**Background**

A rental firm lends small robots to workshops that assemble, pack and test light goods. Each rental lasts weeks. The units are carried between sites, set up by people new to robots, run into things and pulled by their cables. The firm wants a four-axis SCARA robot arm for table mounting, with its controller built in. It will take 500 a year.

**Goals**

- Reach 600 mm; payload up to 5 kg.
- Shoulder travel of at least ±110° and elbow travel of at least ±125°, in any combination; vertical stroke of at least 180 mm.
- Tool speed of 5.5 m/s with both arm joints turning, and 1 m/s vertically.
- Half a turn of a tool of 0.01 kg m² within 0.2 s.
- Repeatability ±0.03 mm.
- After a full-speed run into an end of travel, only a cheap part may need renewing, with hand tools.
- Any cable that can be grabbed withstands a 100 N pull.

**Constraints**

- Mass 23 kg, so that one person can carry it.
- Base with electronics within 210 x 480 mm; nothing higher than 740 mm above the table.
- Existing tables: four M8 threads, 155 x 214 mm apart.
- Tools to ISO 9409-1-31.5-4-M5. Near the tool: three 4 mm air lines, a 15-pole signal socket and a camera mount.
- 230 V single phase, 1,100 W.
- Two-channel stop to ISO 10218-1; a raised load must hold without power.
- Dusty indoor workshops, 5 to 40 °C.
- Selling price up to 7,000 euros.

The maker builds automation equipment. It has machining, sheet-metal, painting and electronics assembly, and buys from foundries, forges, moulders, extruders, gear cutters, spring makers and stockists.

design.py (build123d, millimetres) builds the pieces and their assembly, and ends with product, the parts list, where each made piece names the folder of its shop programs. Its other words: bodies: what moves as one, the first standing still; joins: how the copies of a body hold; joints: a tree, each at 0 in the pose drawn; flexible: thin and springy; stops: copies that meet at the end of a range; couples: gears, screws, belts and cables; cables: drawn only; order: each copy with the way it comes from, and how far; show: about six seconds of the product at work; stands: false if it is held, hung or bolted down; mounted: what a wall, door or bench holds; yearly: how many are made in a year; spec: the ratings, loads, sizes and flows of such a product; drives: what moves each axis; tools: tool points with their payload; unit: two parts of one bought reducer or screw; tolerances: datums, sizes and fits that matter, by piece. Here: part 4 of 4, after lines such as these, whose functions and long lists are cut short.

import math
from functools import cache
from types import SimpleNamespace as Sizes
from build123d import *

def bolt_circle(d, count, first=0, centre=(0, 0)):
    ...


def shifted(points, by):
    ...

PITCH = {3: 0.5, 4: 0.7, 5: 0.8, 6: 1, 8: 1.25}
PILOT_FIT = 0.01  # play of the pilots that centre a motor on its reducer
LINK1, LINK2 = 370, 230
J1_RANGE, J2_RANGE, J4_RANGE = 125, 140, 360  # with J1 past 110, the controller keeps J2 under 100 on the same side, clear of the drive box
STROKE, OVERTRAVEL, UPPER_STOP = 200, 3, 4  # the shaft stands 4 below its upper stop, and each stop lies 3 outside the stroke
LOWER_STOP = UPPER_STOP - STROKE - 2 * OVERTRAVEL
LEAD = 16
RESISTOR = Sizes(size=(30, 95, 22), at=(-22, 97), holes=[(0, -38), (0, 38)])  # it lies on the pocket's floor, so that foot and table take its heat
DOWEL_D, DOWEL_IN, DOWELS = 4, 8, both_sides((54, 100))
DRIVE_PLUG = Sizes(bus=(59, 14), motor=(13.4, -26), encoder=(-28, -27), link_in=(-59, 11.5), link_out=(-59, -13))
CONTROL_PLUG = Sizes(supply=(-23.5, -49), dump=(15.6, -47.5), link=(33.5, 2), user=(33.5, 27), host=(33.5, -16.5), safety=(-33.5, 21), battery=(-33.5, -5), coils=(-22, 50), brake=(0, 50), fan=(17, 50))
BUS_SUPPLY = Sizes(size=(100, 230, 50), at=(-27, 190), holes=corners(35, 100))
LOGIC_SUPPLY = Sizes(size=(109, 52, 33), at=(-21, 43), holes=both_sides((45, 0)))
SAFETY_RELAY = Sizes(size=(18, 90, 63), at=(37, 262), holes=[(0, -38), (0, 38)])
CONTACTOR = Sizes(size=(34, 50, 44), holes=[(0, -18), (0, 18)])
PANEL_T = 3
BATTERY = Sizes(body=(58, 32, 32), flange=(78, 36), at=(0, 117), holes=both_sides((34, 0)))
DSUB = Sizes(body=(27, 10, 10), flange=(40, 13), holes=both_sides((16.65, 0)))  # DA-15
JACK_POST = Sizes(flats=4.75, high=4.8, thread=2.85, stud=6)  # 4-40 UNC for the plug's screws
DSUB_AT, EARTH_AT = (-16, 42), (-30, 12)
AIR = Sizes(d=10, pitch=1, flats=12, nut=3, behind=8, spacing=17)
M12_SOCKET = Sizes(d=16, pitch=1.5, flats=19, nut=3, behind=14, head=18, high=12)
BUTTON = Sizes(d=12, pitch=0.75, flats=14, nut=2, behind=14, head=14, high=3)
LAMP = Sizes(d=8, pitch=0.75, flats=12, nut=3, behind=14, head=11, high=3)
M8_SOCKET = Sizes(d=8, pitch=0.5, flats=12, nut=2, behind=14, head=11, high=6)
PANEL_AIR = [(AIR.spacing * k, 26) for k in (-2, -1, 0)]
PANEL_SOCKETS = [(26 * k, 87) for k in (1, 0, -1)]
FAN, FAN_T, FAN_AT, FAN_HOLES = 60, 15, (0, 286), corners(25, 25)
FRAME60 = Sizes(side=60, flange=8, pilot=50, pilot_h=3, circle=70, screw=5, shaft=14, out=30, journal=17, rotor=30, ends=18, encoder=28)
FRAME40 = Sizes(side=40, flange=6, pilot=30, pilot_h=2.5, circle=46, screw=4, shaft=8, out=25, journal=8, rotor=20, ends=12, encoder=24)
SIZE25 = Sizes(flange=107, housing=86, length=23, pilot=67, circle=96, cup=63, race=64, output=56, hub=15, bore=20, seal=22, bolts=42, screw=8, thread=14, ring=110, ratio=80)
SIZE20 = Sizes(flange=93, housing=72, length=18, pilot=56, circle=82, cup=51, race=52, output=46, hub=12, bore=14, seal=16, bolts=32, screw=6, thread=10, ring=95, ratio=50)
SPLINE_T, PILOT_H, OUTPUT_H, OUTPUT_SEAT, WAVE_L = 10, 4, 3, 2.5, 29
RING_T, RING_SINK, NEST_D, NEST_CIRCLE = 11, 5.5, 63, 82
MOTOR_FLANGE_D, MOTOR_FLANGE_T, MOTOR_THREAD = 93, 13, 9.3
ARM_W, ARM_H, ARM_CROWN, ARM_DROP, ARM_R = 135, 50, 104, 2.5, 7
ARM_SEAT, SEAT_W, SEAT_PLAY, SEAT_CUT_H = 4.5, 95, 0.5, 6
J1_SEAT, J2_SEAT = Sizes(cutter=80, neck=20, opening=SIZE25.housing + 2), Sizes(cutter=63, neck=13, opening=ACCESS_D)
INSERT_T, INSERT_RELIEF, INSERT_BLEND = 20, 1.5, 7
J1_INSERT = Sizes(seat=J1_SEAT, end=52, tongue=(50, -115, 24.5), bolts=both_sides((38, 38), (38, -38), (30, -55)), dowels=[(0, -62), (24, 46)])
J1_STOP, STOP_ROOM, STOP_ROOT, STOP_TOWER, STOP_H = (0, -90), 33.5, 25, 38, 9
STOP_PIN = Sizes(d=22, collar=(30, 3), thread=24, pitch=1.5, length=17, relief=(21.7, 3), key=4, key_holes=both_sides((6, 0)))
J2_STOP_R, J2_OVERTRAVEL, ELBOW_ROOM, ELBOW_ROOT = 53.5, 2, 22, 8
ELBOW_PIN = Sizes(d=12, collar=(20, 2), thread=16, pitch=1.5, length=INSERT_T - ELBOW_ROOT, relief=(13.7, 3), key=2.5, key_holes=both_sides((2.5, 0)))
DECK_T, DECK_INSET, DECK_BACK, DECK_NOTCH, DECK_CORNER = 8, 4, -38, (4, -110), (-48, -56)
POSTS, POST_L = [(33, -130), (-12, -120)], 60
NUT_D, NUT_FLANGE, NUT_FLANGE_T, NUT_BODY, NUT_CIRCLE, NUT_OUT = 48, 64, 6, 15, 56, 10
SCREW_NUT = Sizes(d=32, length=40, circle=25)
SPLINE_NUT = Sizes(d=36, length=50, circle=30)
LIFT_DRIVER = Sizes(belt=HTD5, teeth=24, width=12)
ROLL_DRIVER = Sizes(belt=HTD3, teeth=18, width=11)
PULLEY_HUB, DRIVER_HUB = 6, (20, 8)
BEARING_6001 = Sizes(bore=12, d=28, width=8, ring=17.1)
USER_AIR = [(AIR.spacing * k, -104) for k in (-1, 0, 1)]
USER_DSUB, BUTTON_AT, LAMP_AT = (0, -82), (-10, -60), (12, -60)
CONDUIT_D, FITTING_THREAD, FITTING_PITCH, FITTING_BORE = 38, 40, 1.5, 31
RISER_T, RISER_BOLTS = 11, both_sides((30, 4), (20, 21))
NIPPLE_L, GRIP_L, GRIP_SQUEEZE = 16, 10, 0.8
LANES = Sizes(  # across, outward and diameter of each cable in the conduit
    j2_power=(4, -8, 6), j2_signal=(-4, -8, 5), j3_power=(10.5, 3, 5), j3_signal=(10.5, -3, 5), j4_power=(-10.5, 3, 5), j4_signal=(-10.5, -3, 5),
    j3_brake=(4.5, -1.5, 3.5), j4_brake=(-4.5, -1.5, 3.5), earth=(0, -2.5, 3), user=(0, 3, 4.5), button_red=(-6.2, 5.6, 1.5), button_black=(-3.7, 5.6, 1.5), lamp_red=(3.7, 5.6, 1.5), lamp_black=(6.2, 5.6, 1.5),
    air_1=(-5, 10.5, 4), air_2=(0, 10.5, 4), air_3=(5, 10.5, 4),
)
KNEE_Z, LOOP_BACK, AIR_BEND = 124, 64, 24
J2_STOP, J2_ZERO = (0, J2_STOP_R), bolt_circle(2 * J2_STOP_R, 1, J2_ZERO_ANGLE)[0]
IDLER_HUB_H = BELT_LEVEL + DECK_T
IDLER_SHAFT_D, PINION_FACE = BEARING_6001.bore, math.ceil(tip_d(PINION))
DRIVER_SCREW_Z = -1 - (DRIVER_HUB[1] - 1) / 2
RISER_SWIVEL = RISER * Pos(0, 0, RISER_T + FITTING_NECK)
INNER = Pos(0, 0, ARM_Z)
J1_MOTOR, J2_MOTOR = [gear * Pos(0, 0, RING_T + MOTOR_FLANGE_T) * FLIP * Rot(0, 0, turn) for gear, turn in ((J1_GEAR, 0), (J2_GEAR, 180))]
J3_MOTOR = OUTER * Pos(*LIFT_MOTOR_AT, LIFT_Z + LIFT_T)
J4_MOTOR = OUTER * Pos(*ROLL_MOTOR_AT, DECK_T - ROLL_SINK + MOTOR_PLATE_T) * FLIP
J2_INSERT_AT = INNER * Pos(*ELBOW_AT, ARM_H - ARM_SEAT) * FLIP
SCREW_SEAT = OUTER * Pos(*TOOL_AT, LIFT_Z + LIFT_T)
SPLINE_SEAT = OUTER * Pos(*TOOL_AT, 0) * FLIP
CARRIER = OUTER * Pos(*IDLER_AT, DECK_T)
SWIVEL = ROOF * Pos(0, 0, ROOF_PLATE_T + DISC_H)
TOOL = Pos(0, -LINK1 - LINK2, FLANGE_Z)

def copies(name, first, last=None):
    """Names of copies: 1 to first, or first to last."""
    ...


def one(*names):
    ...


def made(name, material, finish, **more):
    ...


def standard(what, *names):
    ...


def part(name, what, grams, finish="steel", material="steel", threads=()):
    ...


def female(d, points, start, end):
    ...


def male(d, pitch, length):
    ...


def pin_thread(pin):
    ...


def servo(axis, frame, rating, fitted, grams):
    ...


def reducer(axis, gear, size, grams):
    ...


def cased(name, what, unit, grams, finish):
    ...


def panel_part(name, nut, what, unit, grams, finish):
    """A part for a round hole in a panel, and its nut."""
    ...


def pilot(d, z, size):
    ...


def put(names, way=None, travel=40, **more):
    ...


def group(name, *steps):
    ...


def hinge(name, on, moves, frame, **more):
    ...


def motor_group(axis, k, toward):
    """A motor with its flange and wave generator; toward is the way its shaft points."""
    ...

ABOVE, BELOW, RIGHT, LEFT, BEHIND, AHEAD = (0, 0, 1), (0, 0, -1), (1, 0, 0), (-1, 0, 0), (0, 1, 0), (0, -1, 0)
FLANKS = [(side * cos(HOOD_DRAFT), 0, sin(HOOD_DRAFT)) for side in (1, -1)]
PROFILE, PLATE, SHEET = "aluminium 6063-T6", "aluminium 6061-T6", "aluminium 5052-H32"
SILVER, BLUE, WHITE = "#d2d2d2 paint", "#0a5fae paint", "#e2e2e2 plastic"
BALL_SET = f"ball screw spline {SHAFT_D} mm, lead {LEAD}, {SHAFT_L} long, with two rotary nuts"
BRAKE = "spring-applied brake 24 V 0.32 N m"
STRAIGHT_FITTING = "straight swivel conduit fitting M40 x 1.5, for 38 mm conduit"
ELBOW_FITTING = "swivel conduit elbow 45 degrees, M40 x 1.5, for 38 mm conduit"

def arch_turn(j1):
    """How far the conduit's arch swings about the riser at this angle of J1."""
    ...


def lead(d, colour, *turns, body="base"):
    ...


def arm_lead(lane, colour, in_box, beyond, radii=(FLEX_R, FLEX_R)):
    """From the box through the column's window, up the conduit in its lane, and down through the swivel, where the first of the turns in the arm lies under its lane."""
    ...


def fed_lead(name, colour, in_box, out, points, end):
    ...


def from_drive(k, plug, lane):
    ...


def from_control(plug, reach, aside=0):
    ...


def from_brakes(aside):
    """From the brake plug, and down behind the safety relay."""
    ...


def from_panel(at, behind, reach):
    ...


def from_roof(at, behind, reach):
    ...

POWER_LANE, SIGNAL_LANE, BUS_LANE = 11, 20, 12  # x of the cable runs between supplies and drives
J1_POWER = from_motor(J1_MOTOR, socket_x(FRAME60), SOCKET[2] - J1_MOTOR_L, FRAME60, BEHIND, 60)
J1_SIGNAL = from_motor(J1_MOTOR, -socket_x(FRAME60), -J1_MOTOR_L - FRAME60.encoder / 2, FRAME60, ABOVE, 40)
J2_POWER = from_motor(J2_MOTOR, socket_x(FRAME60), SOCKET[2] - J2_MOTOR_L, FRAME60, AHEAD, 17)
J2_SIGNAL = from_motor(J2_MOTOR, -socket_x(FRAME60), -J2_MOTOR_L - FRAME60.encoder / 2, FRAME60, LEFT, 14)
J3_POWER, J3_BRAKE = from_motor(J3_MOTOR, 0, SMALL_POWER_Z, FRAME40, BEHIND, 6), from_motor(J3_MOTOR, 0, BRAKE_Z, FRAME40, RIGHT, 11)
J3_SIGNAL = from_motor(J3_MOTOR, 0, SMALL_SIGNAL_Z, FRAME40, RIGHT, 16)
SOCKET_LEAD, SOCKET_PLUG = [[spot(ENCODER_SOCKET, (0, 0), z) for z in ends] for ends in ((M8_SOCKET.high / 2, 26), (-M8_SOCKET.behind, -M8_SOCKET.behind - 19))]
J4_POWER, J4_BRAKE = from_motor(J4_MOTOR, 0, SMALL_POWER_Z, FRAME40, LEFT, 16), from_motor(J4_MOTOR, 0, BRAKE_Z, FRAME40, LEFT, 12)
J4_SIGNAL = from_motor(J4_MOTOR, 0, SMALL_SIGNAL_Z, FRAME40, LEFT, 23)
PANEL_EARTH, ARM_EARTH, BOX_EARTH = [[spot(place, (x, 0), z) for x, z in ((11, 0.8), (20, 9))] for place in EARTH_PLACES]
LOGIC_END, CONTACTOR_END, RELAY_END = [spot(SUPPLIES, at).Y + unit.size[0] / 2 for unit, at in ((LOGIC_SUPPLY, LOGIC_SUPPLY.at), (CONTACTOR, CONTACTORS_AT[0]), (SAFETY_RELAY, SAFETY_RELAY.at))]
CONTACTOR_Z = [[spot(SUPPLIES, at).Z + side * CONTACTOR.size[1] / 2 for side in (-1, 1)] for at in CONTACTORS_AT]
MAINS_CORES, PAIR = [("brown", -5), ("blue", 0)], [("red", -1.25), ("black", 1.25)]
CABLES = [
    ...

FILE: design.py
    *[lead(2.5, "grey", *from_control(CONTROL_PLUG.coils, 17, aside), (x, 324, 215), *[(x, y, top - 10) for y in (CONTACTOR_END + 10, CONTACTOR_END)]) for aside, x, (_, top) in zip((-4, 2), (-50, -44), CONTACTOR_Z)],
    *[lead(1.5, colour, *from_control(CONTROL_PLUG.fan, 18, x), *from_panel(shifted([(-8 - x, -6)], FAN_AT)[0], PANEL_T + FAN_T - 1, 12)[::-1]) for colour, x in PAIR],
    lead(3.5, "yellow", *from_panel(PANEL_SOCKETS[0], 14, 20), (-46, 321, 123), (-47, 329, 250), (-47, RELAY_END, 250)),
    lead(2, "grey", *from_panel(shifted([(0, 3)], PANEL_SOCKETS[0])[0], 14, 9), (-36, 322, 112), (-36, 320, 222), *from_control(shifted([(0, -8)], CONTROL_PLUG.safety)[0], 8)[::-1]),
    lead(4, "yellow", *from_control(CONTROL_PLUG.safety, 14), (CONTROL_PLUG.safety[0], RELAY_END, 240)),
    lead(3.5, "grey", *from_panel(PANEL_SOCKETS[1], 14, 24), (0, 311, 150), *from_control(CONTROL_PLUG.host, 20)[::-1]),
    lead(3.5, "grey", *from_panel(PANEL_SOCKETS[2], 14, 21), (27, 316, 200), *from_control(CONTROL_PLUG.user, 20)[::-1]),
    *[lead(1.5, colour, *from_panel(shifted([(-15 + 4 * x, 0)], BATTERY.at)[0], BATTERY.body[2], 13 + 2 * x), (11, 310, 187 - 2 * x), *from_control(shifted([(0, -x)], CONTROL_PLUG.battery)[0], 14)[::-1]) for colour, x in PAIR],
    lead(7, "orange", *from_drive(0, DRIVE_PLUG.motor, POWER_LANE - 3), (16, 188, 70), *J1_POWER[::-1]),
    lead(5, "green", *from_drive(0, DRIVE_PLUG.encoder, SIGNAL_LANE - 18), (3, 200, 68), (3, 140, 72), *J1_SIGNAL[::-1]),
    fed_lead("j2_power", "orange", from_drive(1, DRIVE_PLUG.motor, POWER_LANE), 17, [(68, -68, 46)], J2_POWER),
    fed_lead("j2_signal", "green", from_drive(1, DRIVE_PLUG.encoder, SIGNAL_LANE), 38, [], J2_SIGNAL),
    fed_lead("j3_power", "orange", from_drive(2, DRIVE_PLUG.motor, POWER_LANE), 12, [], J3_POWER),
    fed_lead("j3_signal", "green", from_drive(2, DRIVE_PLUG.encoder, SIGNAL_LANE), 35, [(9, -42, 30), (0, -42, 99)], SOCKET_PLUG),
    lead(4, "green", *J3_SIGNAL, J3_SIGNAL[1] + (0, 0, 32), *SOCKET_LEAD[::-1], body="outer arm"),
    fed_lead("j4_power", "orange", from_drive(3, DRIVE_PLUG.motor, POWER_LANE), 14, [], J4_POWER),
    fed_lead("j4_signal", "green", from_drive(3, DRIVE_PLUG.encoder, SIGNAL_LANE), 38, [], J4_SIGNAL),
    fed_lead("j3_brake", "grey", from_brakes(-7.5), 21, [], J3_BRAKE),
    fed_lead("j4_brake", "grey", from_brakes(-2.5), 16, [], J4_BRAKE),
    *[fed_lead("button_" + colour, colour, from_brakes(x + 2.5), 9, [(x - 16, -42, 118)], from_roof(shifted([(x, 0)], BUTTON_AT)[0], BUTTON.behind, 7)) for colour, x in PAIR],
    *[fed_lead("lamp_" + colour, colour, from_brakes(x + 7.5), 9, [(x + 30, -26, 56)], from_roof(shifted([(x, 0)], LAMP_AT)[0], LAMP.behind, 6)) for colour, x in PAIR],
    fed_lead("earth", "yellow", [*BOX_EARTH, (22, 215, 50)], 20, [(30, -27, 69), (35, -31, 107)], ARM_EARTH),
    fed_lead("user", "black", from_panel(DSUB_AT, DSUB.body[2], 30), 22, [(-2, -56, 94)], from_roof(USER_DSUB, DSUB.body[2], 8)),
    *[arm_lead(lane, "light blue", [*from_panel(PANEL_AIR[2 - k], AIR.behind, 12), (6 * k + 2, 295, 46)], from_roof(USER_AIR[k], AIR.behind, 15)[::-1], radii=[AIR_BEND])
      for k, lane in enumerate((LANES.air_1, LANES.air_2, LANES.air_3))],
]
product = {
    "name": "Four-axis SCARA robot arm, 600 mm reach",
    "yearly": 500,
    "pieces": {
        **made("Foot", PLATE, SILVER), **made("Column", PROFILE, SILVER), **made("Top plate", PLATE, SILVER), **made("Riser disc", PLATE, SILVER),
        **made("Box body", PROFILE, SILVER), **made("Upright plate", SHEET, SILVER), **made("Box lid", SHEET, SILVER), **made("Rear panel", SHEET, SILVER),
        **made("Drive plate", SHEET, "aluminium"), **made("Supply plate", SHEET, "aluminium"), **made("Lead clamp", PLATE, SILVER),
        **made("Servo drive board", "FR4", "green plastic"), **made("Control board", "FR4", "green plastic"),
        **made("Shoulder flange", PLATE, "aluminium"), **made("Elbow flange", PLATE, "aluminium"), **made("Motor flange", PLATE, "aluminium"), **made("End washer", "mild steel S235", "zinc steel"),
        **made("Inner arm", PROFILE, SILVER),
        **made("Elbow insert", PLATE, "aluminium", threads=[{"male": False, "d": ELBOW_PIN.thread, "pitch": ELBOW_PIN.pitch, "from": [*J2_STOP, ELBOW_ROOT], "to": [*J2_STOP, INSERT_T]}]),
        **made("Shoulder insert", PLATE, "aluminium", threads=[{"male": False, "d": STOP_PIN.thread, "pitch": STOP_PIN.pitch, "from": [*J1_STOP, STOP_ROOT - ARM_SEAT], "to": [*J1_STOP, STOP_TOWER]}]),
        **made("Stop pin", "mild steel S235", "zinc steel", threads=pin_thread(STOP_PIN)), **made("Elbow stop pin", "mild steel S235", "zinc steel", threads=pin_thread(ELBOW_PIN)),
        **made("End cap", PLATE, BLUE), **made("Axis cap", "acetal (POM)", "#0a5fae plastic"),
        **made("Outer arm", "aluminium A356", BLUE), **made("Shaft boss", PLATE, BLUE), **made("Deck", PLATE, "aluminium"),
        **made("Nut housing", PLATE, "aluminium"), **made("Lift plate", PLATE, "aluminium"), **made("Motor plate", "mild steel S235", "zinc steel"),
        **made("Idler carrier", PLATE, "aluminium"), **made("Bearing spacer", PLATE, "aluminium"), **made("Inner ring sleeve", PLATE, "aluminium"), **made("Pinion shaft", "steel C45", "blackened steel"),
        **made("Idler wheel", PLATE, "aluminium"), **made("Screw pulley", PLATE, "aluminium"), **made("Spline pulley", PLATE, "aluminium"),
        **made("Pinion flange", "mild steel S235", "zinc steel"), **made("Stop bridge", "mild steel S235", "zinc steel"),
        **made("Tool flange", "steel C45", "chrome"), **made("Clamp cap", "steel C45", "chrome"), **made("Stop collar", "steel C45", "blackened steel"),
        **made("Roof leg", "steel DC01", "zinc steel"), **made("Roof plate", SHEET, SILVER),
        **made("Hood", "ABS", WHITE), **made("Rear cover", "ABS", WHITE), **made("Conduit disc", PLATE, "#1a78d0 paint"),
        **servo("J1", FRAME60, "400 W, 1.27 N m", "shaft seal, plugs on 0.5 m flying leads", (930, 280, 90)), **servo("J2", FRAME60, "200 W, 0.64 N m", "shaft seal", (620, 190, 90)),
        **servo("J3", FRAME40, "100 W, 0.32 N m", BRAKE, (340, 90, 50, 200)), **servo("J4", FRAME40, "100 W, 0.32 N m", BRAKE, (340, 90, 50, 200)),
        **reducer("J1", SIZE25, 25, (450, 480, 330, 240)), **reducer("J2", SIZE20, 20, (350, 280, 180, 170)),
        **part("Ball screw spline shaft", BALL_SET, 300, "chrome"),
        **part("Screw nut bearing", BALL_SET, 190), **part("Screw nut", BALL_SET, 190, threads=female(4, bolt_circle(SCREW_NUT.circle, 4, 45), NUT_FLANGE_T + NUT_OUT, NUT_FLANGE_T + NUT_OUT - 7)),
        **part("Spline nut bearing", BALL_SET, 150), **part("Spline nut", BALL_SET, 260, threads=female(4, bolt_circle(SPLINE_NUT.circle, 4, 45), NUT_FLANGE_T + NUT_OUT, NUT_FLANGE_T + NUT_OUT - 7)),
        **{name: {"bought": f"flanged timing pulley HTD {pulley.belt.pitch}M, {pulley.teeth} teeth, 8 bore", "grams": grams, "finish": "aluminium", "material": "aluminium", "threads": [
            {"male": False, "d": 4, "pitch": PITCH[4], "from": [DRIVER_HUB[0] / 2, 0, DRIVER_SCREW_Z], "to": [FRAME40.shaft / 2, 0, DRIVER_SCREW_Z]}]}
           for name, pulley, grams in (("Lift motor pulley", LIFT_DRIVER, 42), ("Roll motor pulley", ROLL_DRIVER, 11))},
        **part("Lift belt", "toothed belt HTD 425-5M, 10 wide", 16, "black rubber", "rubber CR"),
        **part("First roll belt", "toothed belt HTD 312-3M, 9 wide", 7, "black rubber", "rubber CR"),
        **part("Second roll belt", "toothed belt HTD 330-5M, 20 wide", 24, "black rubber", "rubber CR"),
        **standard("BEARING 6001", "Idler bearing outer ring", "Idler bearing inner ring"),
        "Circlip": {"bought": "circlip DIN 471 12 x 1", "grams": 0.6, "finish": "blackened steel", "material": "spring steel", "flexible": True},
        **part("Key", "parallel key DIN 6885 B 5 x 5 x 16", 3),
        **standard("ORING 67x1.5", "Shoulder O-ring"), **standard("ORING 56x1.5", "Elbow O-ring"), **standard("ORING 63x1.5", "Flange O-ring"),
        **standard("ORING 50x1.5", "Motor O-ring"), **standard("ORING 22x1.5", "J1 output O-ring"), **standard("ORING 16x1.5", "J2 output O-ring"),
        **part("Stop buffer", "urethane buffer ring 21.6 x 26 x 7, 90 Shore A", 1.4, "black rubber", "rubber PU"),
        **part("Elbow stop buffer", "urethane buffer ring 9.6 x 14 x 5, 90 Shore A", 0.5, "black rubber", "rubber PU"),
        **part("Bridge spacer", "spacer sleeve 4.3 x 7 x 30", 5.6, "zinc steel"),
        **part("Lower buffer", "rubber buffer ring 16 x 22 x 4", 1, "black rubber", "rubber NBR"), **part("Upper buffer", "rubber buffer ring 15.6 x 40 x 4", 5, "black rubber", "rubber NBR"),
        **part("Post", "hexagon spacer M5 x 60, male and female", 24, "zinc steel", threads=male(5, PITCH[5], DECK_T) + female(5, [(0, 0)], POST_L, POST_L - 12)),
        **part("Conduit fitting", STRAIGHT_FITTING, 105, "chrome", "brass", male(FITTING_THREAD, FITTING_PITCH, RISER_T - 1)), **part("Fitting sleeve", STRAIGHT_FITTING, 105, "chrome", "brass"),
        **part("Swivel nipple", ELBOW_FITTING, 12, "#2e2e2e plastic", "PA6", male(FITTING_THREAD, FITTING_PITCH, NIPPLE_L)),
        **part("Cable grip", "slit multi-hole strain relief insert for an M40 fitting", 7, "black rubber", "rubber NBR"),
        **part("Cable clamp", "rubber-lined cable clamp DIN 3016, 12 x 9", 5, "zinc steel"), **standard("STUD M4x10", "Clamp stud"), **standard("ISO4032 M4", "Clamp nut with thread lock"),
        **part("Swivel elbow", ELBOW_FITTING, 32, "#2e2e2e plastic", "PA6"), **part("Elbow nut", ELBOW_FITTING, 70, "chrome", "aluminium"),
        **panel_part("Air fitting", "Air fitting nut", "push-in bulkhead union for 4 mm tube", AIR, 7, "chrome"),
        **part("User socket", "D-sub socket DA-15", 12, "zinc steel"),
        **part("Jack post", "D-sub jack post, 4-40 UNC female, M3 x 6 male", 0.9, "chrome", "brass", male(3, PITCH[3], JACK_POST.stud)),
        **panel_part("Safety socket", "Socket nut", "M12 panel socket, 12 poles, A-coded", M12_SOCKET, 18, "chrome"),
        **panel_part("Host socket", "Socket nut", "M12 panel socket, 5 poles, B-coded", M12_SOCKET, 18, "chrome"),
        **panel_part("Panel socket", "Socket nut", "M12 panel socket, 8 poles, A-coded", M12_SOCKET, 18, "chrome"),
        **panel_part("Encoder socket", "Encoder socket nut", "M8 panel socket, 6 poles, keyed, rear mounting, on the encoder's flying lead", M8_SOCKET, 7, "chrome"),
        **panel_part("Brake release button", "Button nut", "push button, momentary, 24 V 2 A", BUTTON, 6, "chrome"),
        **panel_part("Power lamp", "Lamp nut", "LED indicator, 24 V", LAMP, 4, "orange plastic"),
        **part("Mains inlet", "IEC C14 inlet 250 V 10 A with switch, fuse and mains filter", 90, "black plastic", "PA6 V0"),
        **part("Encoder battery", "panel battery drawer with four 3.6 V 2.4 Ah primary cells", 110, "black plastic", "PA6 V0"),
        **part("Fan", "fan 60 x 15, 24 V 2 W", 45, "black plastic", "PBT-GF30 V0"),
        **cased("Motor supply", "enclosed motor power supply 230 V to 48 V, 1,000 W, 2,400 W peak, with inrush limiter, soft start and output diode", BUS_SUPPLY, 1500, "aluminium"),
        **cased("Logic supply", "enclosed power supply 230 V to 24 V, 60 W, with constant-current limit", LOGIC_SUPPLY, 260, "black plastic"),
        **cased("Braking resistor", "aluminium-clad braking resistor 2.7 ohm 100 W, with thermal switch and silicone leads", RESISTOR, 140, "aluminium"),
        **cased("Safety relay", "two-channel safety relay 24 V, category 4, with monitored reset, feedback loop, short-proof sensor outputs and three contacts of 2 A", SAFETY_RELAY, 120, "yellow plastic"),
        **cased("Contactor", "two-pole contactor 250 V 16 A, 24 V DC coil, with mirror contact", CONTACTOR, 110, "dark grey plastic"),
        **part("Thermal pad", "self-adhesive thermal gap pad 56 x 26 x 3.5, 3 W/mK", 10, "light blue plastic", "silicone"),
        **part("Filter mat", "self-adhesive filter mat of open-cell polyurethane foam, 37 x 22 x 3", 0.1, "black rubber", "rubber PU"),
        **part("Earth lug", "toothed ring terminal M4", 0.6, "tin", "copper"), **standard("STUD M4x10", "Earth stud"), **standard("ISO4032 M4", "Earth nut"),
        **standard("ISO2338 4x16", "Foot dowel", "Top plate dowel", "Insert dowel", "Deck dowel"), **standard("ISO7089 M4", "Slot washer"), **standard("ISO7089 M6", "Upright washer"),
        **standard("ISO4026 M3x5", "Plate clamp screw"), **standard("ISO4026 M4x6", "Set screw with thread lock"), **standard("ISO4026 M5x6", "Hub screw with thread lock"),
        **standard("CLINCH M5", "Clinch nut"), **standard("CLINCH M4", "Roof nut"), **standard("CLINCH M3", "Lid nut", "Leg nut"),
        **standard("STANDOFF M3x6", "Drive standoff"), **standard("STANDOFF M3x10", "Control standoff"),
        **standard("ISO4762 M3x8", "Shaft boss screw"), **standard("ISO4762 M3x16", "Lead clamp screw"), **standard("ISO4762 M4x10", "Small motor screw", "Leg screw with thread lock"),
        **standard("ISO4762 M4x12", "Riser screw", "Slot screw", "Collar screw", "Clamp screw", "Disc screw", "Lift pulley screw with thread lock"),
        **standard("ISO4762 M4x16", "Pulley screw with thread lock"), **standard("ISO4762 M4x20", "Nut flange screw"), **standard("ISO4762 M4x55", "Bridge screw"),
        **standard("ISO4762 M5x14", "Box screw"), **standard("ISO4762 M5x16", "J1 motor screw", "J2 motor screw", "Deck screw", "Post screw"),
        **standard("ISO4762 M5x20", "J1 flange screw", "J2 flange screw"), **standard("ISO4762 M5x25", "J1 reducer screw", "J2 reducer screw"),
        **standard("ISO4762 M6x20", "Foot screw"), **standard("ISO4762 M6x25", "J2 output screw"), **standard("ISO4762 M8x30", "J1 output screw"),
        **standard("ISO10642 M3x6", "Lid screw"), **standard("ISO10642 M3x8", "Supply screw", "Roof plate screw"), **standard("ISO10642 M3x10", "Resistor screw"), **standard("ISO10642 M3x12", "End cap screw"),
        **standard("ISO10642 M4x12", "Pinion screw with thread lock"), **standard("ISO10642 M6x16", "Top plate screw", "Insert screw"),
        **standard("ISO7380 M3x6", "Drive board screw", "Control board screw", "Panel part screw"), **standard("ISO7380 M3x8", "Fan screw"),
        **standard("ISO7380 M4x8", "Panel screw", "Roof screw"), **standard("ISO7380 M5x8", "Hood screw"), **standard("ISO7380 M5x16", "End screw with thread lock"), **standard("ISO7380 M6x16", "Upright screw"),
    },
    "bodies": {
        "base": ["Foot-1"],
        "J1 rotor": one("J1 motor rotor", "J1 wave generator", "Key", "End washer", "End screw with thread lock"),
        "inner arm": [
            *one("Inner arm", "Shoulder insert", "Elbow insert", "J1 flexspline", "J2 flexspline", "J1 output O-ring", "J2 output O-ring", "Stop pin", "Stop buffer", "Elbow stop pin", "Elbow stop buffer"), *copies("Insert screw", 10), *copies("J1 output screw", 8),
            *copies("J2 output screw", 8), *copies("End cap", 2), *copies("End cap screw", 4), *copies("Axis cap", 2), *copies("Insert dowel", 4),
        ],
        "outer arm": [
            *one("Outer arm", "J2 circular spline", "J2 crossed roller bearing", "Elbow flange", "J2 motor stator", "J2 encoder", "Shaft boss", "Lower buffer", "Deck", "Nut housing", "Lift plate"),
            *one("Screw nut bearing", "Spline nut bearing", "J3 motor stator", "J3 brake", "J3 encoder", "J4 motor stator", "J4 brake", "J4 encoder", "Idler carrier", "Bearing spacer"),
            *one("Stop bridge", "Encoder socket", "Encoder socket nut"), *copies("Bridge spacer", 3), *copies("Bridge screw", 3),
            *one("Lift belt", "First roll belt", "Second roll belt", "Roof plate", "Brake release button", "Button nut", "Power lamp", "Lamp nut", "Hood", "Rear cover", "Conduit disc", "Swivel nipple"),
            "Motor flange-2", "User socket-2", "Earth lug-2", "Earth stud-2", "Earth nut-2", "Elbow O-ring-1", "Flange O-ring-2", "Motor O-ring-2",
            *copies("Cable clamp", 2), *copies("Clamp stud", 2), *copies("Clamp nut with thread lock", 2),
            *copies("Air fitting", 4, 6), *copies("Air fitting nut", 4, 6), *copies("Leg nut", 4),
            *copies("J2 reducer screw", 8), *copies("J2 flange screw", 4), *copies("J2 motor screw", 4), *copies("Shaft boss screw", 4), *copies("Deck dowel", 2), *copies("Deck screw", 5),
            *copies("Post", 2), *copies("Post screw", 2), *copies("Nut flange screw", 9), *copies("Motor plate", 2), *copies("Small motor screw", 8), *copies("Slot washer", 12),
            *copies("Slot screw", 12), *copies("Idler bearing outer ring", 2), *copies("Roof leg", 2), *copies("Clinch nut", 4), *copies("Leg screw with thread lock", 4), *copies("Roof plate screw", 4),
            *copies("Jack post", 3, 4), *copies("Hood screw", 4), *copies("Roof screw", 6), *copies("Disc screw", 4), *copies("Roof nut", 10),
        ],
        "J2 rotor": [*one("J2 motor rotor", "J2 wave generator"), "Key-2", "End washer-2", "End screw with thread lock-2"],
        "spline nut": [*one("Spline nut", "Spline pulley"), *copies("Pulley screw with thread lock", 4)],
        "shaft": [*one("Ball screw spline shaft", "Tool flange", "Clamp cap", "Stop collar", "Collar screw", "Upper buffer"), *copies("Clamp screw", 2), "Hub screw with thread lock-2"],
        "screw nut": [*one("Screw nut", "Screw pulley"), *copies("Lift pulley screw with thread lock", 4)],
        "J3 rotor": one("J3 motor rotor", "Lift motor pulley", "Set screw with thread lock"),
        "idler": [*one("Pinion shaft", "Idler wheel", "Inner ring sleeve", "Circlip", "Pinion flange", "Pinion screw with thread lock"), "Hub screw with thread lock-1", *copies("Idler bearing inner ring", 2)],
        "J4 rotor": [*one("J4 motor rotor", "Roll motor pulley"), "Set screw with thread lock-2"],
        "conduit elbow": one("Swivel elbow", "Elbow nut"),
        "conduit sleeve": one("Fitting sleeve"),
    },
    "joins": [
        *[[dowel, "Column-1", "press"] for dowel in copies("Foot dowel", 2) + copies("Top plate dowel", 2)], *[[dowel, "Outer arm-1", "press"] for dowel in copies("Deck dowel", 2)],
        *[[dowel, "Shoulder insert-1", "press"] for dowel in copies("Insert dowel", 2)], *[[dowel, "Elbow insert-1", "press"] for dowel in copies("Insert dowel", 3, 4)],
        *[[standoff, "Drive plate-1", "press"] for standoff in copies("Drive standoff", 16)], *[[standoff, "Rear panel-1", "press"] for standoff in copies("Control standoff", 4)],
        *[[f"Clinch nut-{k + 1}", f"Roof leg-{k % 2 + 1}", "press"] for k in range(4)], *[[nut, "Roof plate-1", "press"] for nut in copies("Roof nut", 10)],
        *[[f"Leg nut-{k + 1}", f"Roof leg-{k // 2 + 1}", "press"] for k in range(4)], *[[f"Lid nut-{k + 1}", f"Box lid-{k // 6 + 1}", "press"] for k in range(12)],
        *[[stud, wall, "press"] for stud, wall in zip(copies("Earth stud", 3), one("Rear panel", "Roof plate", "Box body"))],
        ["Cable grip-1", "Conduit fitting-1", "press"], ["Stop buffer-1", "Stop pin-1", "press"], ["Elbow stop buffer-1", "Elbow stop pin-1", "press"], *[[f"Clamp stud-{k}", f"Roof leg-{k}", "press"] for k in (1, 2)],
        *[[cap, "Inner arm-1", "snap"] for cap in copies("Axis cap", 2)],
        *[[ring, "Pinion shaft-1", "press"] for ring in copies("Idler bearing inner ring", 2)],
        *[[pad, "Drive plate-1", "glue"] for pad in copies("Thermal pad", 4)], *[[mat, "Rear panel-1", "glue"] for mat in copies("Filter mat", 3)],
        ["Lower buffer-1", "Shaft boss-1", "glue"], ["Upper buffer-1", "Ball screw spline shaft-1", "press"],
        ["Stop collar-1", "Ball screw spline shaft-1", "clamp"], ["Tool flange-1", "Ball screw spline shaft-1", "clamp"],
    ],
    "joints": [
        hinge("J1", "base", "inner arm", INNER, range=[-J1_RANGE, J1_RANGE]),
        hinge("J2", "inner arm", "outer arm", J2_INSERT_AT, range=[-J2_RANGE, J2_RANGE]),
        hinge("J4", "outer arm", "spline nut", SPLINE_SEAT, range=[-J4_RANGE, J4_RANGE]),
        {"name": "J3", "type": "slide", "on": "spline nut", "moves": "shaft", "at": list(SPLINE_SEAT.position), "axis": [0, 0, 1], "range": [LOWER_STOP + OVERTRAVEL, UPPER_STOP - OVERTRAVEL]},
        hinge("J1 motor", "base", "J1 rotor", J1_MOTOR), hinge("J2 motor", "outer arm", "J2 rotor", J2_MOTOR),
        hinge("lift nut", "outer arm", "screw nut", SCREW_SEAT), hinge("J3 motor", "outer arm", "J3 rotor", J3_MOTOR),
        hinge("idler shaft", "outer arm", "idler", CARRIER), hinge("J4 motor", "outer arm", "J4 rotor", J4_MOTOR),
        hinge("conduit swivel", "outer arm", "conduit elbow", SWIVEL, range=[-J2_RANGE - 20, J2_RANGE + 20], holds_by="load"),  # it has no stop: the conduit turns it and keeps it in this range
        hinge("riser swivel", "base", "conduit sleeve", RISER_SWIVEL, range=[arch_turn(-J1_RANGE), arch_turn(J1_RANGE)], holds_by="load"),  # it has no stop either, and follows the arch
    ],
    "stops": [
        {"joint": "J3", "at": UPPER_STOP, "between": ["Tool flange-1", "Lower buffer-1"]},
        {"joint": "J3", "at": LOWER_STOP, "between": ["Upper buffer-1", "Stop bridge-1"]},
    ],
    "couples": [
        {"follows": "J1 motor", "drive": "J1", "ratio": -SIZE25.ratio, "between": ["J1 wave generator-1", "J1 flexspline-1"], "unit": True},
        {"follows": "J2 motor", "drive": "J2", "ratio": SIZE20.ratio, "between": ["J2 wave generator-1", "J2 flexspline-1"], "unit": True},
        # The lift nut also turns one to one with J4, which the controller adds to keep the height; only J3's share is coupled
        {"follows": "lift nut", "drive": "J3", "ratio": -360 / LEAD, "between": ["Screw nut-1", "Ball screw spline shaft-1"], "unit": True},
        {"follows": "J3 motor", "drive": "lift nut", "between": ["Lift motor pulley-1", "Screw pulley-1"], "belt": "Lift belt-1"},
        {"follows": "idler shaft", "drive": "J4", "between": ["Pinion shaft-1", "Spline pulley-1"], "belt": "Second roll belt-1"},
        {"follows": "J4 motor", "drive": "idler shaft", "between": ["Roll motor pulley-1", "Idler wheel-1"], "belt": "First roll belt-1"},
    ],
    "drives": [  # J1, J2: the reducer's rating or 70% of the geared motor's, whichever is less; J3: 0.32 N m through 24:28 and the 16 mm lead; J4: 0.32 N m through 18:80 and 16:48
        {"joint": "J1", "by": ["J1 motor stator-1", "J1 motor rotor-1"], "rated": 63, "peak": 137, "speed": 375},
        {"joint": "J2", "by": ["J2 motor stator-1", "J2 motor rotor-1"], "rated": 22, "peak": 56, "speed": 600},
        {"joint": "J3", "by": ["J3 motor stator-1", "J3 motor rotor-1"], "rated": 125, "peak": 370, "speed": 1100, "brake": True, "with": "J4"},
        {"joint": "J4", "by": ["J4 motor stator-1", "J4 motor rotor-1"], "rated": 4, "peak": 12, "speed": 2000, "brake": True},
    ],
    "tools": [{"on": "Tool flange-1", "at": list(TOOL.position), "payload_kg": 5}],
    "cables": CABLES,
    "order": [
        put(["Column-1"]), put(copies("Foot dowel", 2), BELOW), put(["Foot-1"], BELOW), put(copies("Foot screw", 6), BELOW), put(["Braking resistor-1"], ABOVE, 190), put(copies("Resistor screw", 2), BELOW),
        motor_group("J1", 1, ABOVE),
        group(
            "shoulder", put(["Top plate-1"]), put(one("J1 circular spline", "J1 crossed roller bearing", "J1 flexspline"), BELOW, 60), put(["Shoulder O-ring-1"], BELOW),
            put(["Shoulder flange-1"], BELOW), put(copies("J1 reducer screw", 8), BELOW), put(["Flange O-ring-1"], BELOW), put(["@J1 motor"], BELOW, 60), put(copies("J1 flange screw", 4), BELOW, 150),
        ),
        put(copies("Top plate dowel", 2), ABOVE), put(["@shoulder"], ABOVE, 180), put(copies("Top plate screw", 6), ABOVE), put(["Riser disc-1"], ABOVE), put(copies("Riser screw", 4), ABOVE), put(one("Conduit fitting", "Fitting sleeve"), ABOVE), put(["Cable grip-1"], ABOVE, 60),
        group("lower lid", put(["Box lid-1"]), put(copies("Lid nut", 3), RIGHT, 20), put(copies("Lid nut", 4, 6), LEFT, 20)),
        group("upper lid", put(["Box lid-2"]), put(copies("Lid nut", 7, 9), LEFT, 20), put(copies("Lid nut", 10, 12), RIGHT, 20)),
        group(
            "box", put(["Box body-1"]), put(["Earth stud-3"], AHEAD), put(["Earth lug-3"], BEHIND, 200), put(["Earth nut-3"], BEHIND, 200),
            put(["@lower lid"], BELOW), put(copies("Lid screw", 3), RIGHT), put(copies("Lid screw", 4, 6), LEFT), put(["Upright plate-1"], AHEAD), put(copies("Upright washer", 4), AHEAD), put(copies("Upright screw", 4), AHEAD),
        ),
        put(["@box"], BEHIND, 60), put(copies("Box screw", 6), BEHIND, 200),
        group("drives", put(["Drive plate-1"]), put(copies("Drive standoff", 16), RIGHT), put(copies("Thermal pad", 4), LEFT), put(copies("Servo drive board", 4), LEFT), put(copies("Drive board screw", 16), LEFT)),
        group("supplies", put(["Supply plate-1"]), put([*one("Motor supply", "Logic supply", "Safety relay"), *copies("Contactor", 2)], RIGHT, 60), put(copies("Supply screw", 12), LEFT)),
        put(["@drives"], ABOVE, 330), put(["@supplies"], ABOVE, 330), put(copies("Plate clamp screw", 4), BEHIND),
        put(["@upper lid"], ABOVE), put(copies("Lid screw", 7, 9), RIGHT), put(copies("Lid screw", 10, 12), LEFT),
        group(
            "panel", put(["Rear panel-1"]), put([*copies("Control standoff", 4), "Earth stud-1"], BEHIND), put(copies("Filter mat", 3), AHEAD),
            put([*one("Mains inlet", "Encoder battery", "User socket", "Safety socket", "Host socket", "Panel socket"), *copies("Air fitting", 3)], BEHIND, 60), put([*copies("Socket nut", 3), *copies("Air fitting nut", 3)], AHEAD, 60),
            put([*copies("Panel part screw", 4), *copies("Jack post", 2)], BEHIND), put(one("Control board", "Fan", "Earth lug"), AHEAD), put([*copies("Control board screw", 4), *copies("Fan screw", 4), "Earth nut-1"], AHEAD),
        ),
        put(["@panel"], BEHIND, 70), put(copies("Panel screw", 8), BEHIND), put(["Lead clamp-1"], BEHIND), put(copies("Lead clamp screw", 2), BEHIND),
        group(
            "inner arm", put(["Inner arm-1"]), put(["Shoulder insert-1"], path=[[0, 0, 1], [0, 190, 0]]), put(copies("Insert dowel", 2), BELOW), put(copies("Insert screw", 6), BELOW),
            put(["Stop pin-1"], BELOW, 60), put(["Stop buffer-1"], BELOW),
            put(["Elbow insert-1"], path=[[0, 0, -1], [0, -130, 0]]), put(copies("Insert dowel", 3, 4), ABOVE), put([*copies("Insert screw", 7, 10), "Elbow stop pin-1"], ABOVE), put(["Elbow stop buffer-1"], ABOVE),
            put(["End cap-1"], BEHIND), put(["End cap-2"], AHEAD), put(copies("End cap screw", 4), BELOW),
        ),
        put(["J1 output O-ring-1"], ABOVE), put(["@inner arm"], ABOVE, 80), put(copies("J1 output screw", 8), ABOVE, 70), put(["Axis cap-1"], ABOVE),
        motor_group("J2", 2, BELOW),
        group("idler", put(["Pinion shaft-1"]), put(["Idler wheel-1"], ABOVE, 70), put(["Hub screw with thread lock-1"], RIGHT), put(["Pinion flange-1"], BELOW), put(["Pinion screw with thread lock-1"], BELOW)),
        group(
            "lift motor", put(one("J3 motor stator", "J3 motor rotor", "J3 brake", "J3 encoder")), put(["Motor plate-1"], ABOVE), put(copies("Small motor screw", 4), BELOW, 120),
            put(["Lift motor pulley-1"], ABOVE), put(["Set screw with thread lock-1"], RIGHT),
        ),
        group(
            "roll motor", put(one("J4 motor stator", "J4 motor rotor", "J4 brake", "J4 encoder")), put(["Motor plate-2"], BELOW), put(copies("Small motor screw", 5, 8), ABOVE, 120),
            put(["Roll motor pulley-1"], BELOW), put(["Set screw with thread lock-2"], LEFT),
        ),

        # Each idler bearing is pressed on by its inner ring, with the pinion standing on the press; the carrier then slides over the outer rings
        # The endless belts are looped over their pulleys before the slots are drawn tight
        # The shaft goes in from below, its open tracks first, and pushes the nuts' transfer sleeves out while the screw nut is turned
        group(
            "deck", put(["Deck-1"]), put(["@idler"], BELOW, 70), put(["Idler bearing outer ring-1", "Idler bearing inner ring-1"], ABOVE), put(one("Inner ring sleeve", "Bearing spacer"), ABOVE),
            put(["Idler bearing outer ring-2", "Idler bearing inner ring-2"], ABOVE), put(["Circlip-1"], ABOVE), put(["Idler carrier-1"], ABOVE),
            put(["@roll motor"], ABOVE), put(copies("Slot washer", 5, 12), ABOVE, 120), put(copies("Slot screw", 5, 12), ABOVE, 120),
            put(one("Spline nut bearing", "Spline nut"), BELOW, 50), put(["Nut housing-1", *copies("Post", 2)], ABOVE), put(copies("Nut flange screw", 4, 9), BELOW), put(["First roll belt-1"], in_place="wound"),
            put(["Spline pulley-1"], BELOW), put(copies("Pulley screw with thread lock", 4), BELOW), put(["Second roll belt-1"], in_place="wound"),
            put(["Lift plate-1"], ABOVE), put(one("Screw nut bearing", "Screw nut"), ABOVE), put([*copies("Nut flange screw", 3), *copies("Post screw", 2)], ABOVE),
            put(["Screw pulley-1"], ABOVE), put(copies("Lift pulley screw with thread lock", 4), ABOVE), put(["@lift motor"], ABOVE, 130), put(copies("Slot washer", 4), ABOVE), put(copies("Slot screw", 4), ABOVE),
            put(["Encoder socket-1"], BELOW), put(["Encoder socket nut-1"], ABOVE), put(["Lift belt-1"], in_place="wound"),
            put(copies("Bridge spacer", 3), ABOVE), put(["Stop bridge-1"], ABOVE), put(copies("Bridge screw", 3), ABOVE, 70), put(["Ball screw spline shaft-1"], BELOW, 400),
        ),
        group(
            "outer arm", put(["Outer arm-1"]), put([*copies("Deck dowel", 2)], ABOVE), put(one("J2 circular spline", "J2 crossed roller bearing", "J2 flexspline"), ABOVE, 70), put(["Elbow O-ring-1"], ABOVE),
            put(["Elbow flange-1"], ABOVE), put(copies("J2 reducer screw", 8), ABOVE, 60), put(["Flange O-ring-2"], ABOVE), put(["@J2 motor"], ABOVE, 60), put(copies("J2 flange screw", 4), ABOVE, 120),
            put(["@deck"], ABOVE, 180), put(copies("Deck screw", 5), ABOVE, 120), put(["Shaft boss-1"], BELOW, 50), put(["Lower buffer-1", *copies("Shaft boss screw", 4)], BELOW, 50),
        ),
        put(["J2 output O-ring-1"], ABOVE), put(["@outer arm"], ABOVE, 80), put(copies("J2 output screw", 8), BELOW, 70), put(["Axis cap-2"], BELOW),
        put(["Upper buffer-1"], ABOVE), put(["Stop collar-1"], ABOVE), put(["Collar screw-1"], AHEAD), put(["Tool flange-1"], BELOW), put(["Clamp cap-1"], AHEAD), put(copies("Clamp screw", 2), AHEAD),
        put(["Hub screw with thread lock-2"], BEHIND),
        *[group(
            f"leg {k}", put([f"Roof leg-{k}"]), put([f"Clinch nut-{k}", f"Clinch nut-{k + 2}"], inward), put(copies("Leg nut", 2 * k - 1, 2 * k), BELOW, 20),
            put([f"Clamp stud-{k}"], FLANKS[k - 1]), put([f"Cable clamp-{k}"], inward), put([f"Clamp nut with thread lock-{k}"], inward),
        ) for k, inward in ((1, [-v for v in FLANKS[0]]), (2, [-v for v in FLANKS[1]]))],
        put(["@leg 1"], ABOVE, 150), put(["@leg 2"], ABOVE, 150), put(copies("Leg screw with thread lock", 4), ABOVE, 150),
        group(
            "roof", put(["Roof plate-1"]), put(copies("Roof nut", 10), BELOW), put(["User socket-2", "Earth stud-2", *one("Brake release button", "Power lamp"), *copies("Air fitting", 4, 6)], ABOVE), put(copies("Jack post", 3, 4), ABOVE),
            put(["Earth lug-2", *one("Button nut", "Lamp nut"), *copies("Air fitting nut", 4, 6)], BELOW), put(["Earth nut-2"], BELOW),
        ),
        put(["@roof"], ABOVE), put(copies("Roof plate screw", 4), ABOVE),
        put(["Conduit disc-1"], ABOVE), put(copies("Disc screw", 4), ABOVE), put(one("Swivel nipple", "Swivel elbow", "Elbow nut"), ABOVE),
        put(["Hood-1"], ABOVE, 340), put(["Rear cover-1"], BEHIND, 90),
        put(["Hood screw-1", "Hood screw-3"], FLANKS[0]), put(["Hood screw-2", "Hood screw-4"], FLANKS[1]), put(copies("Roof screw", 6), ABOVE),
    ],
    "show": [
        {"move": {"J1": 35, "J2": 65, "riser swivel": arch_turn(35), "conduit swivel": -65, "J4": -100}, "seconds": 1.1},
        {"move": {"J3": -170}, "seconds": 0.6},
        {"move": {"J3": 0}, "seconds": 0.6},
        {"move": {"J1": -40, "J2": -80, "riser swivel": arch_turn(-40), "conduit swivel": 80, "J4": 210}, "seconds": 1.5},
        {"move": {"J3": -170}, "seconds": 0.6},
        {"move": {"J3": 0}, "seconds": 0.6},
        {"move": {"J1": 0, "J2": 0, "riser swivel": 0, "conduit swivel": 0, "J4": 0}, "seconds": 1.1},
    ],
    "tolerances": {
        # The seat is k5: a press in the bearings, a transition fit in the idler wheel's H7
        "Pinion shaft": {"features": [{"at": [-IDLER_SHAFT_D / 2, 0, IDLER_HUB_H + BEARING_6001.width / 2], "size": [0, 0.009]}]},
        # J2's seat is held to J1's, in the free state: 0.06 over its 95 mm at the worst, where the raw extrusion would lean 0.5
        "Inner arm": {"datums": [[0, -J1_SEAT.opening / 2 - 8, ARM_SEAT], [*shifted(J1_INSERT.dowels, (DOWEL_D / 2, 0))[0], ARM_SEAT / 2]], "features": [{"at": [0, -LINK1 - SIZE20.housing / 2 - 8, ARM_H - ARM_SEAT], "place": 0.03}]},
        # The three pilots between a motor and its reducer leave it within the 0.03 that the Oldham hub takes up
        **{name: {"features": [pilot(gear.pilot, PILOT_H - 1, "H6"), pilot(NEST_D, RING_T - PILOT_H + 1, "H6")]} for name, gear in (("Shoulder flange", SIZE25), ("Elbow flange", SIZE20))},
        "Motor flange": {"features": [pilot(NEST_D - PILOT_FIT, -PILOT_H / 2, "js6"), pilot(FRAME60.pilot, MOTOR_FLANGE_T / 2, "H6")]},
    },
    "stands": False,
    "mounted": ["Foot-1"],
    "spec": {"grams": 23000, "volts": 230, "watts": 1100, "mates": [["Tool flange-1", "PCD 31.5"]]},
}
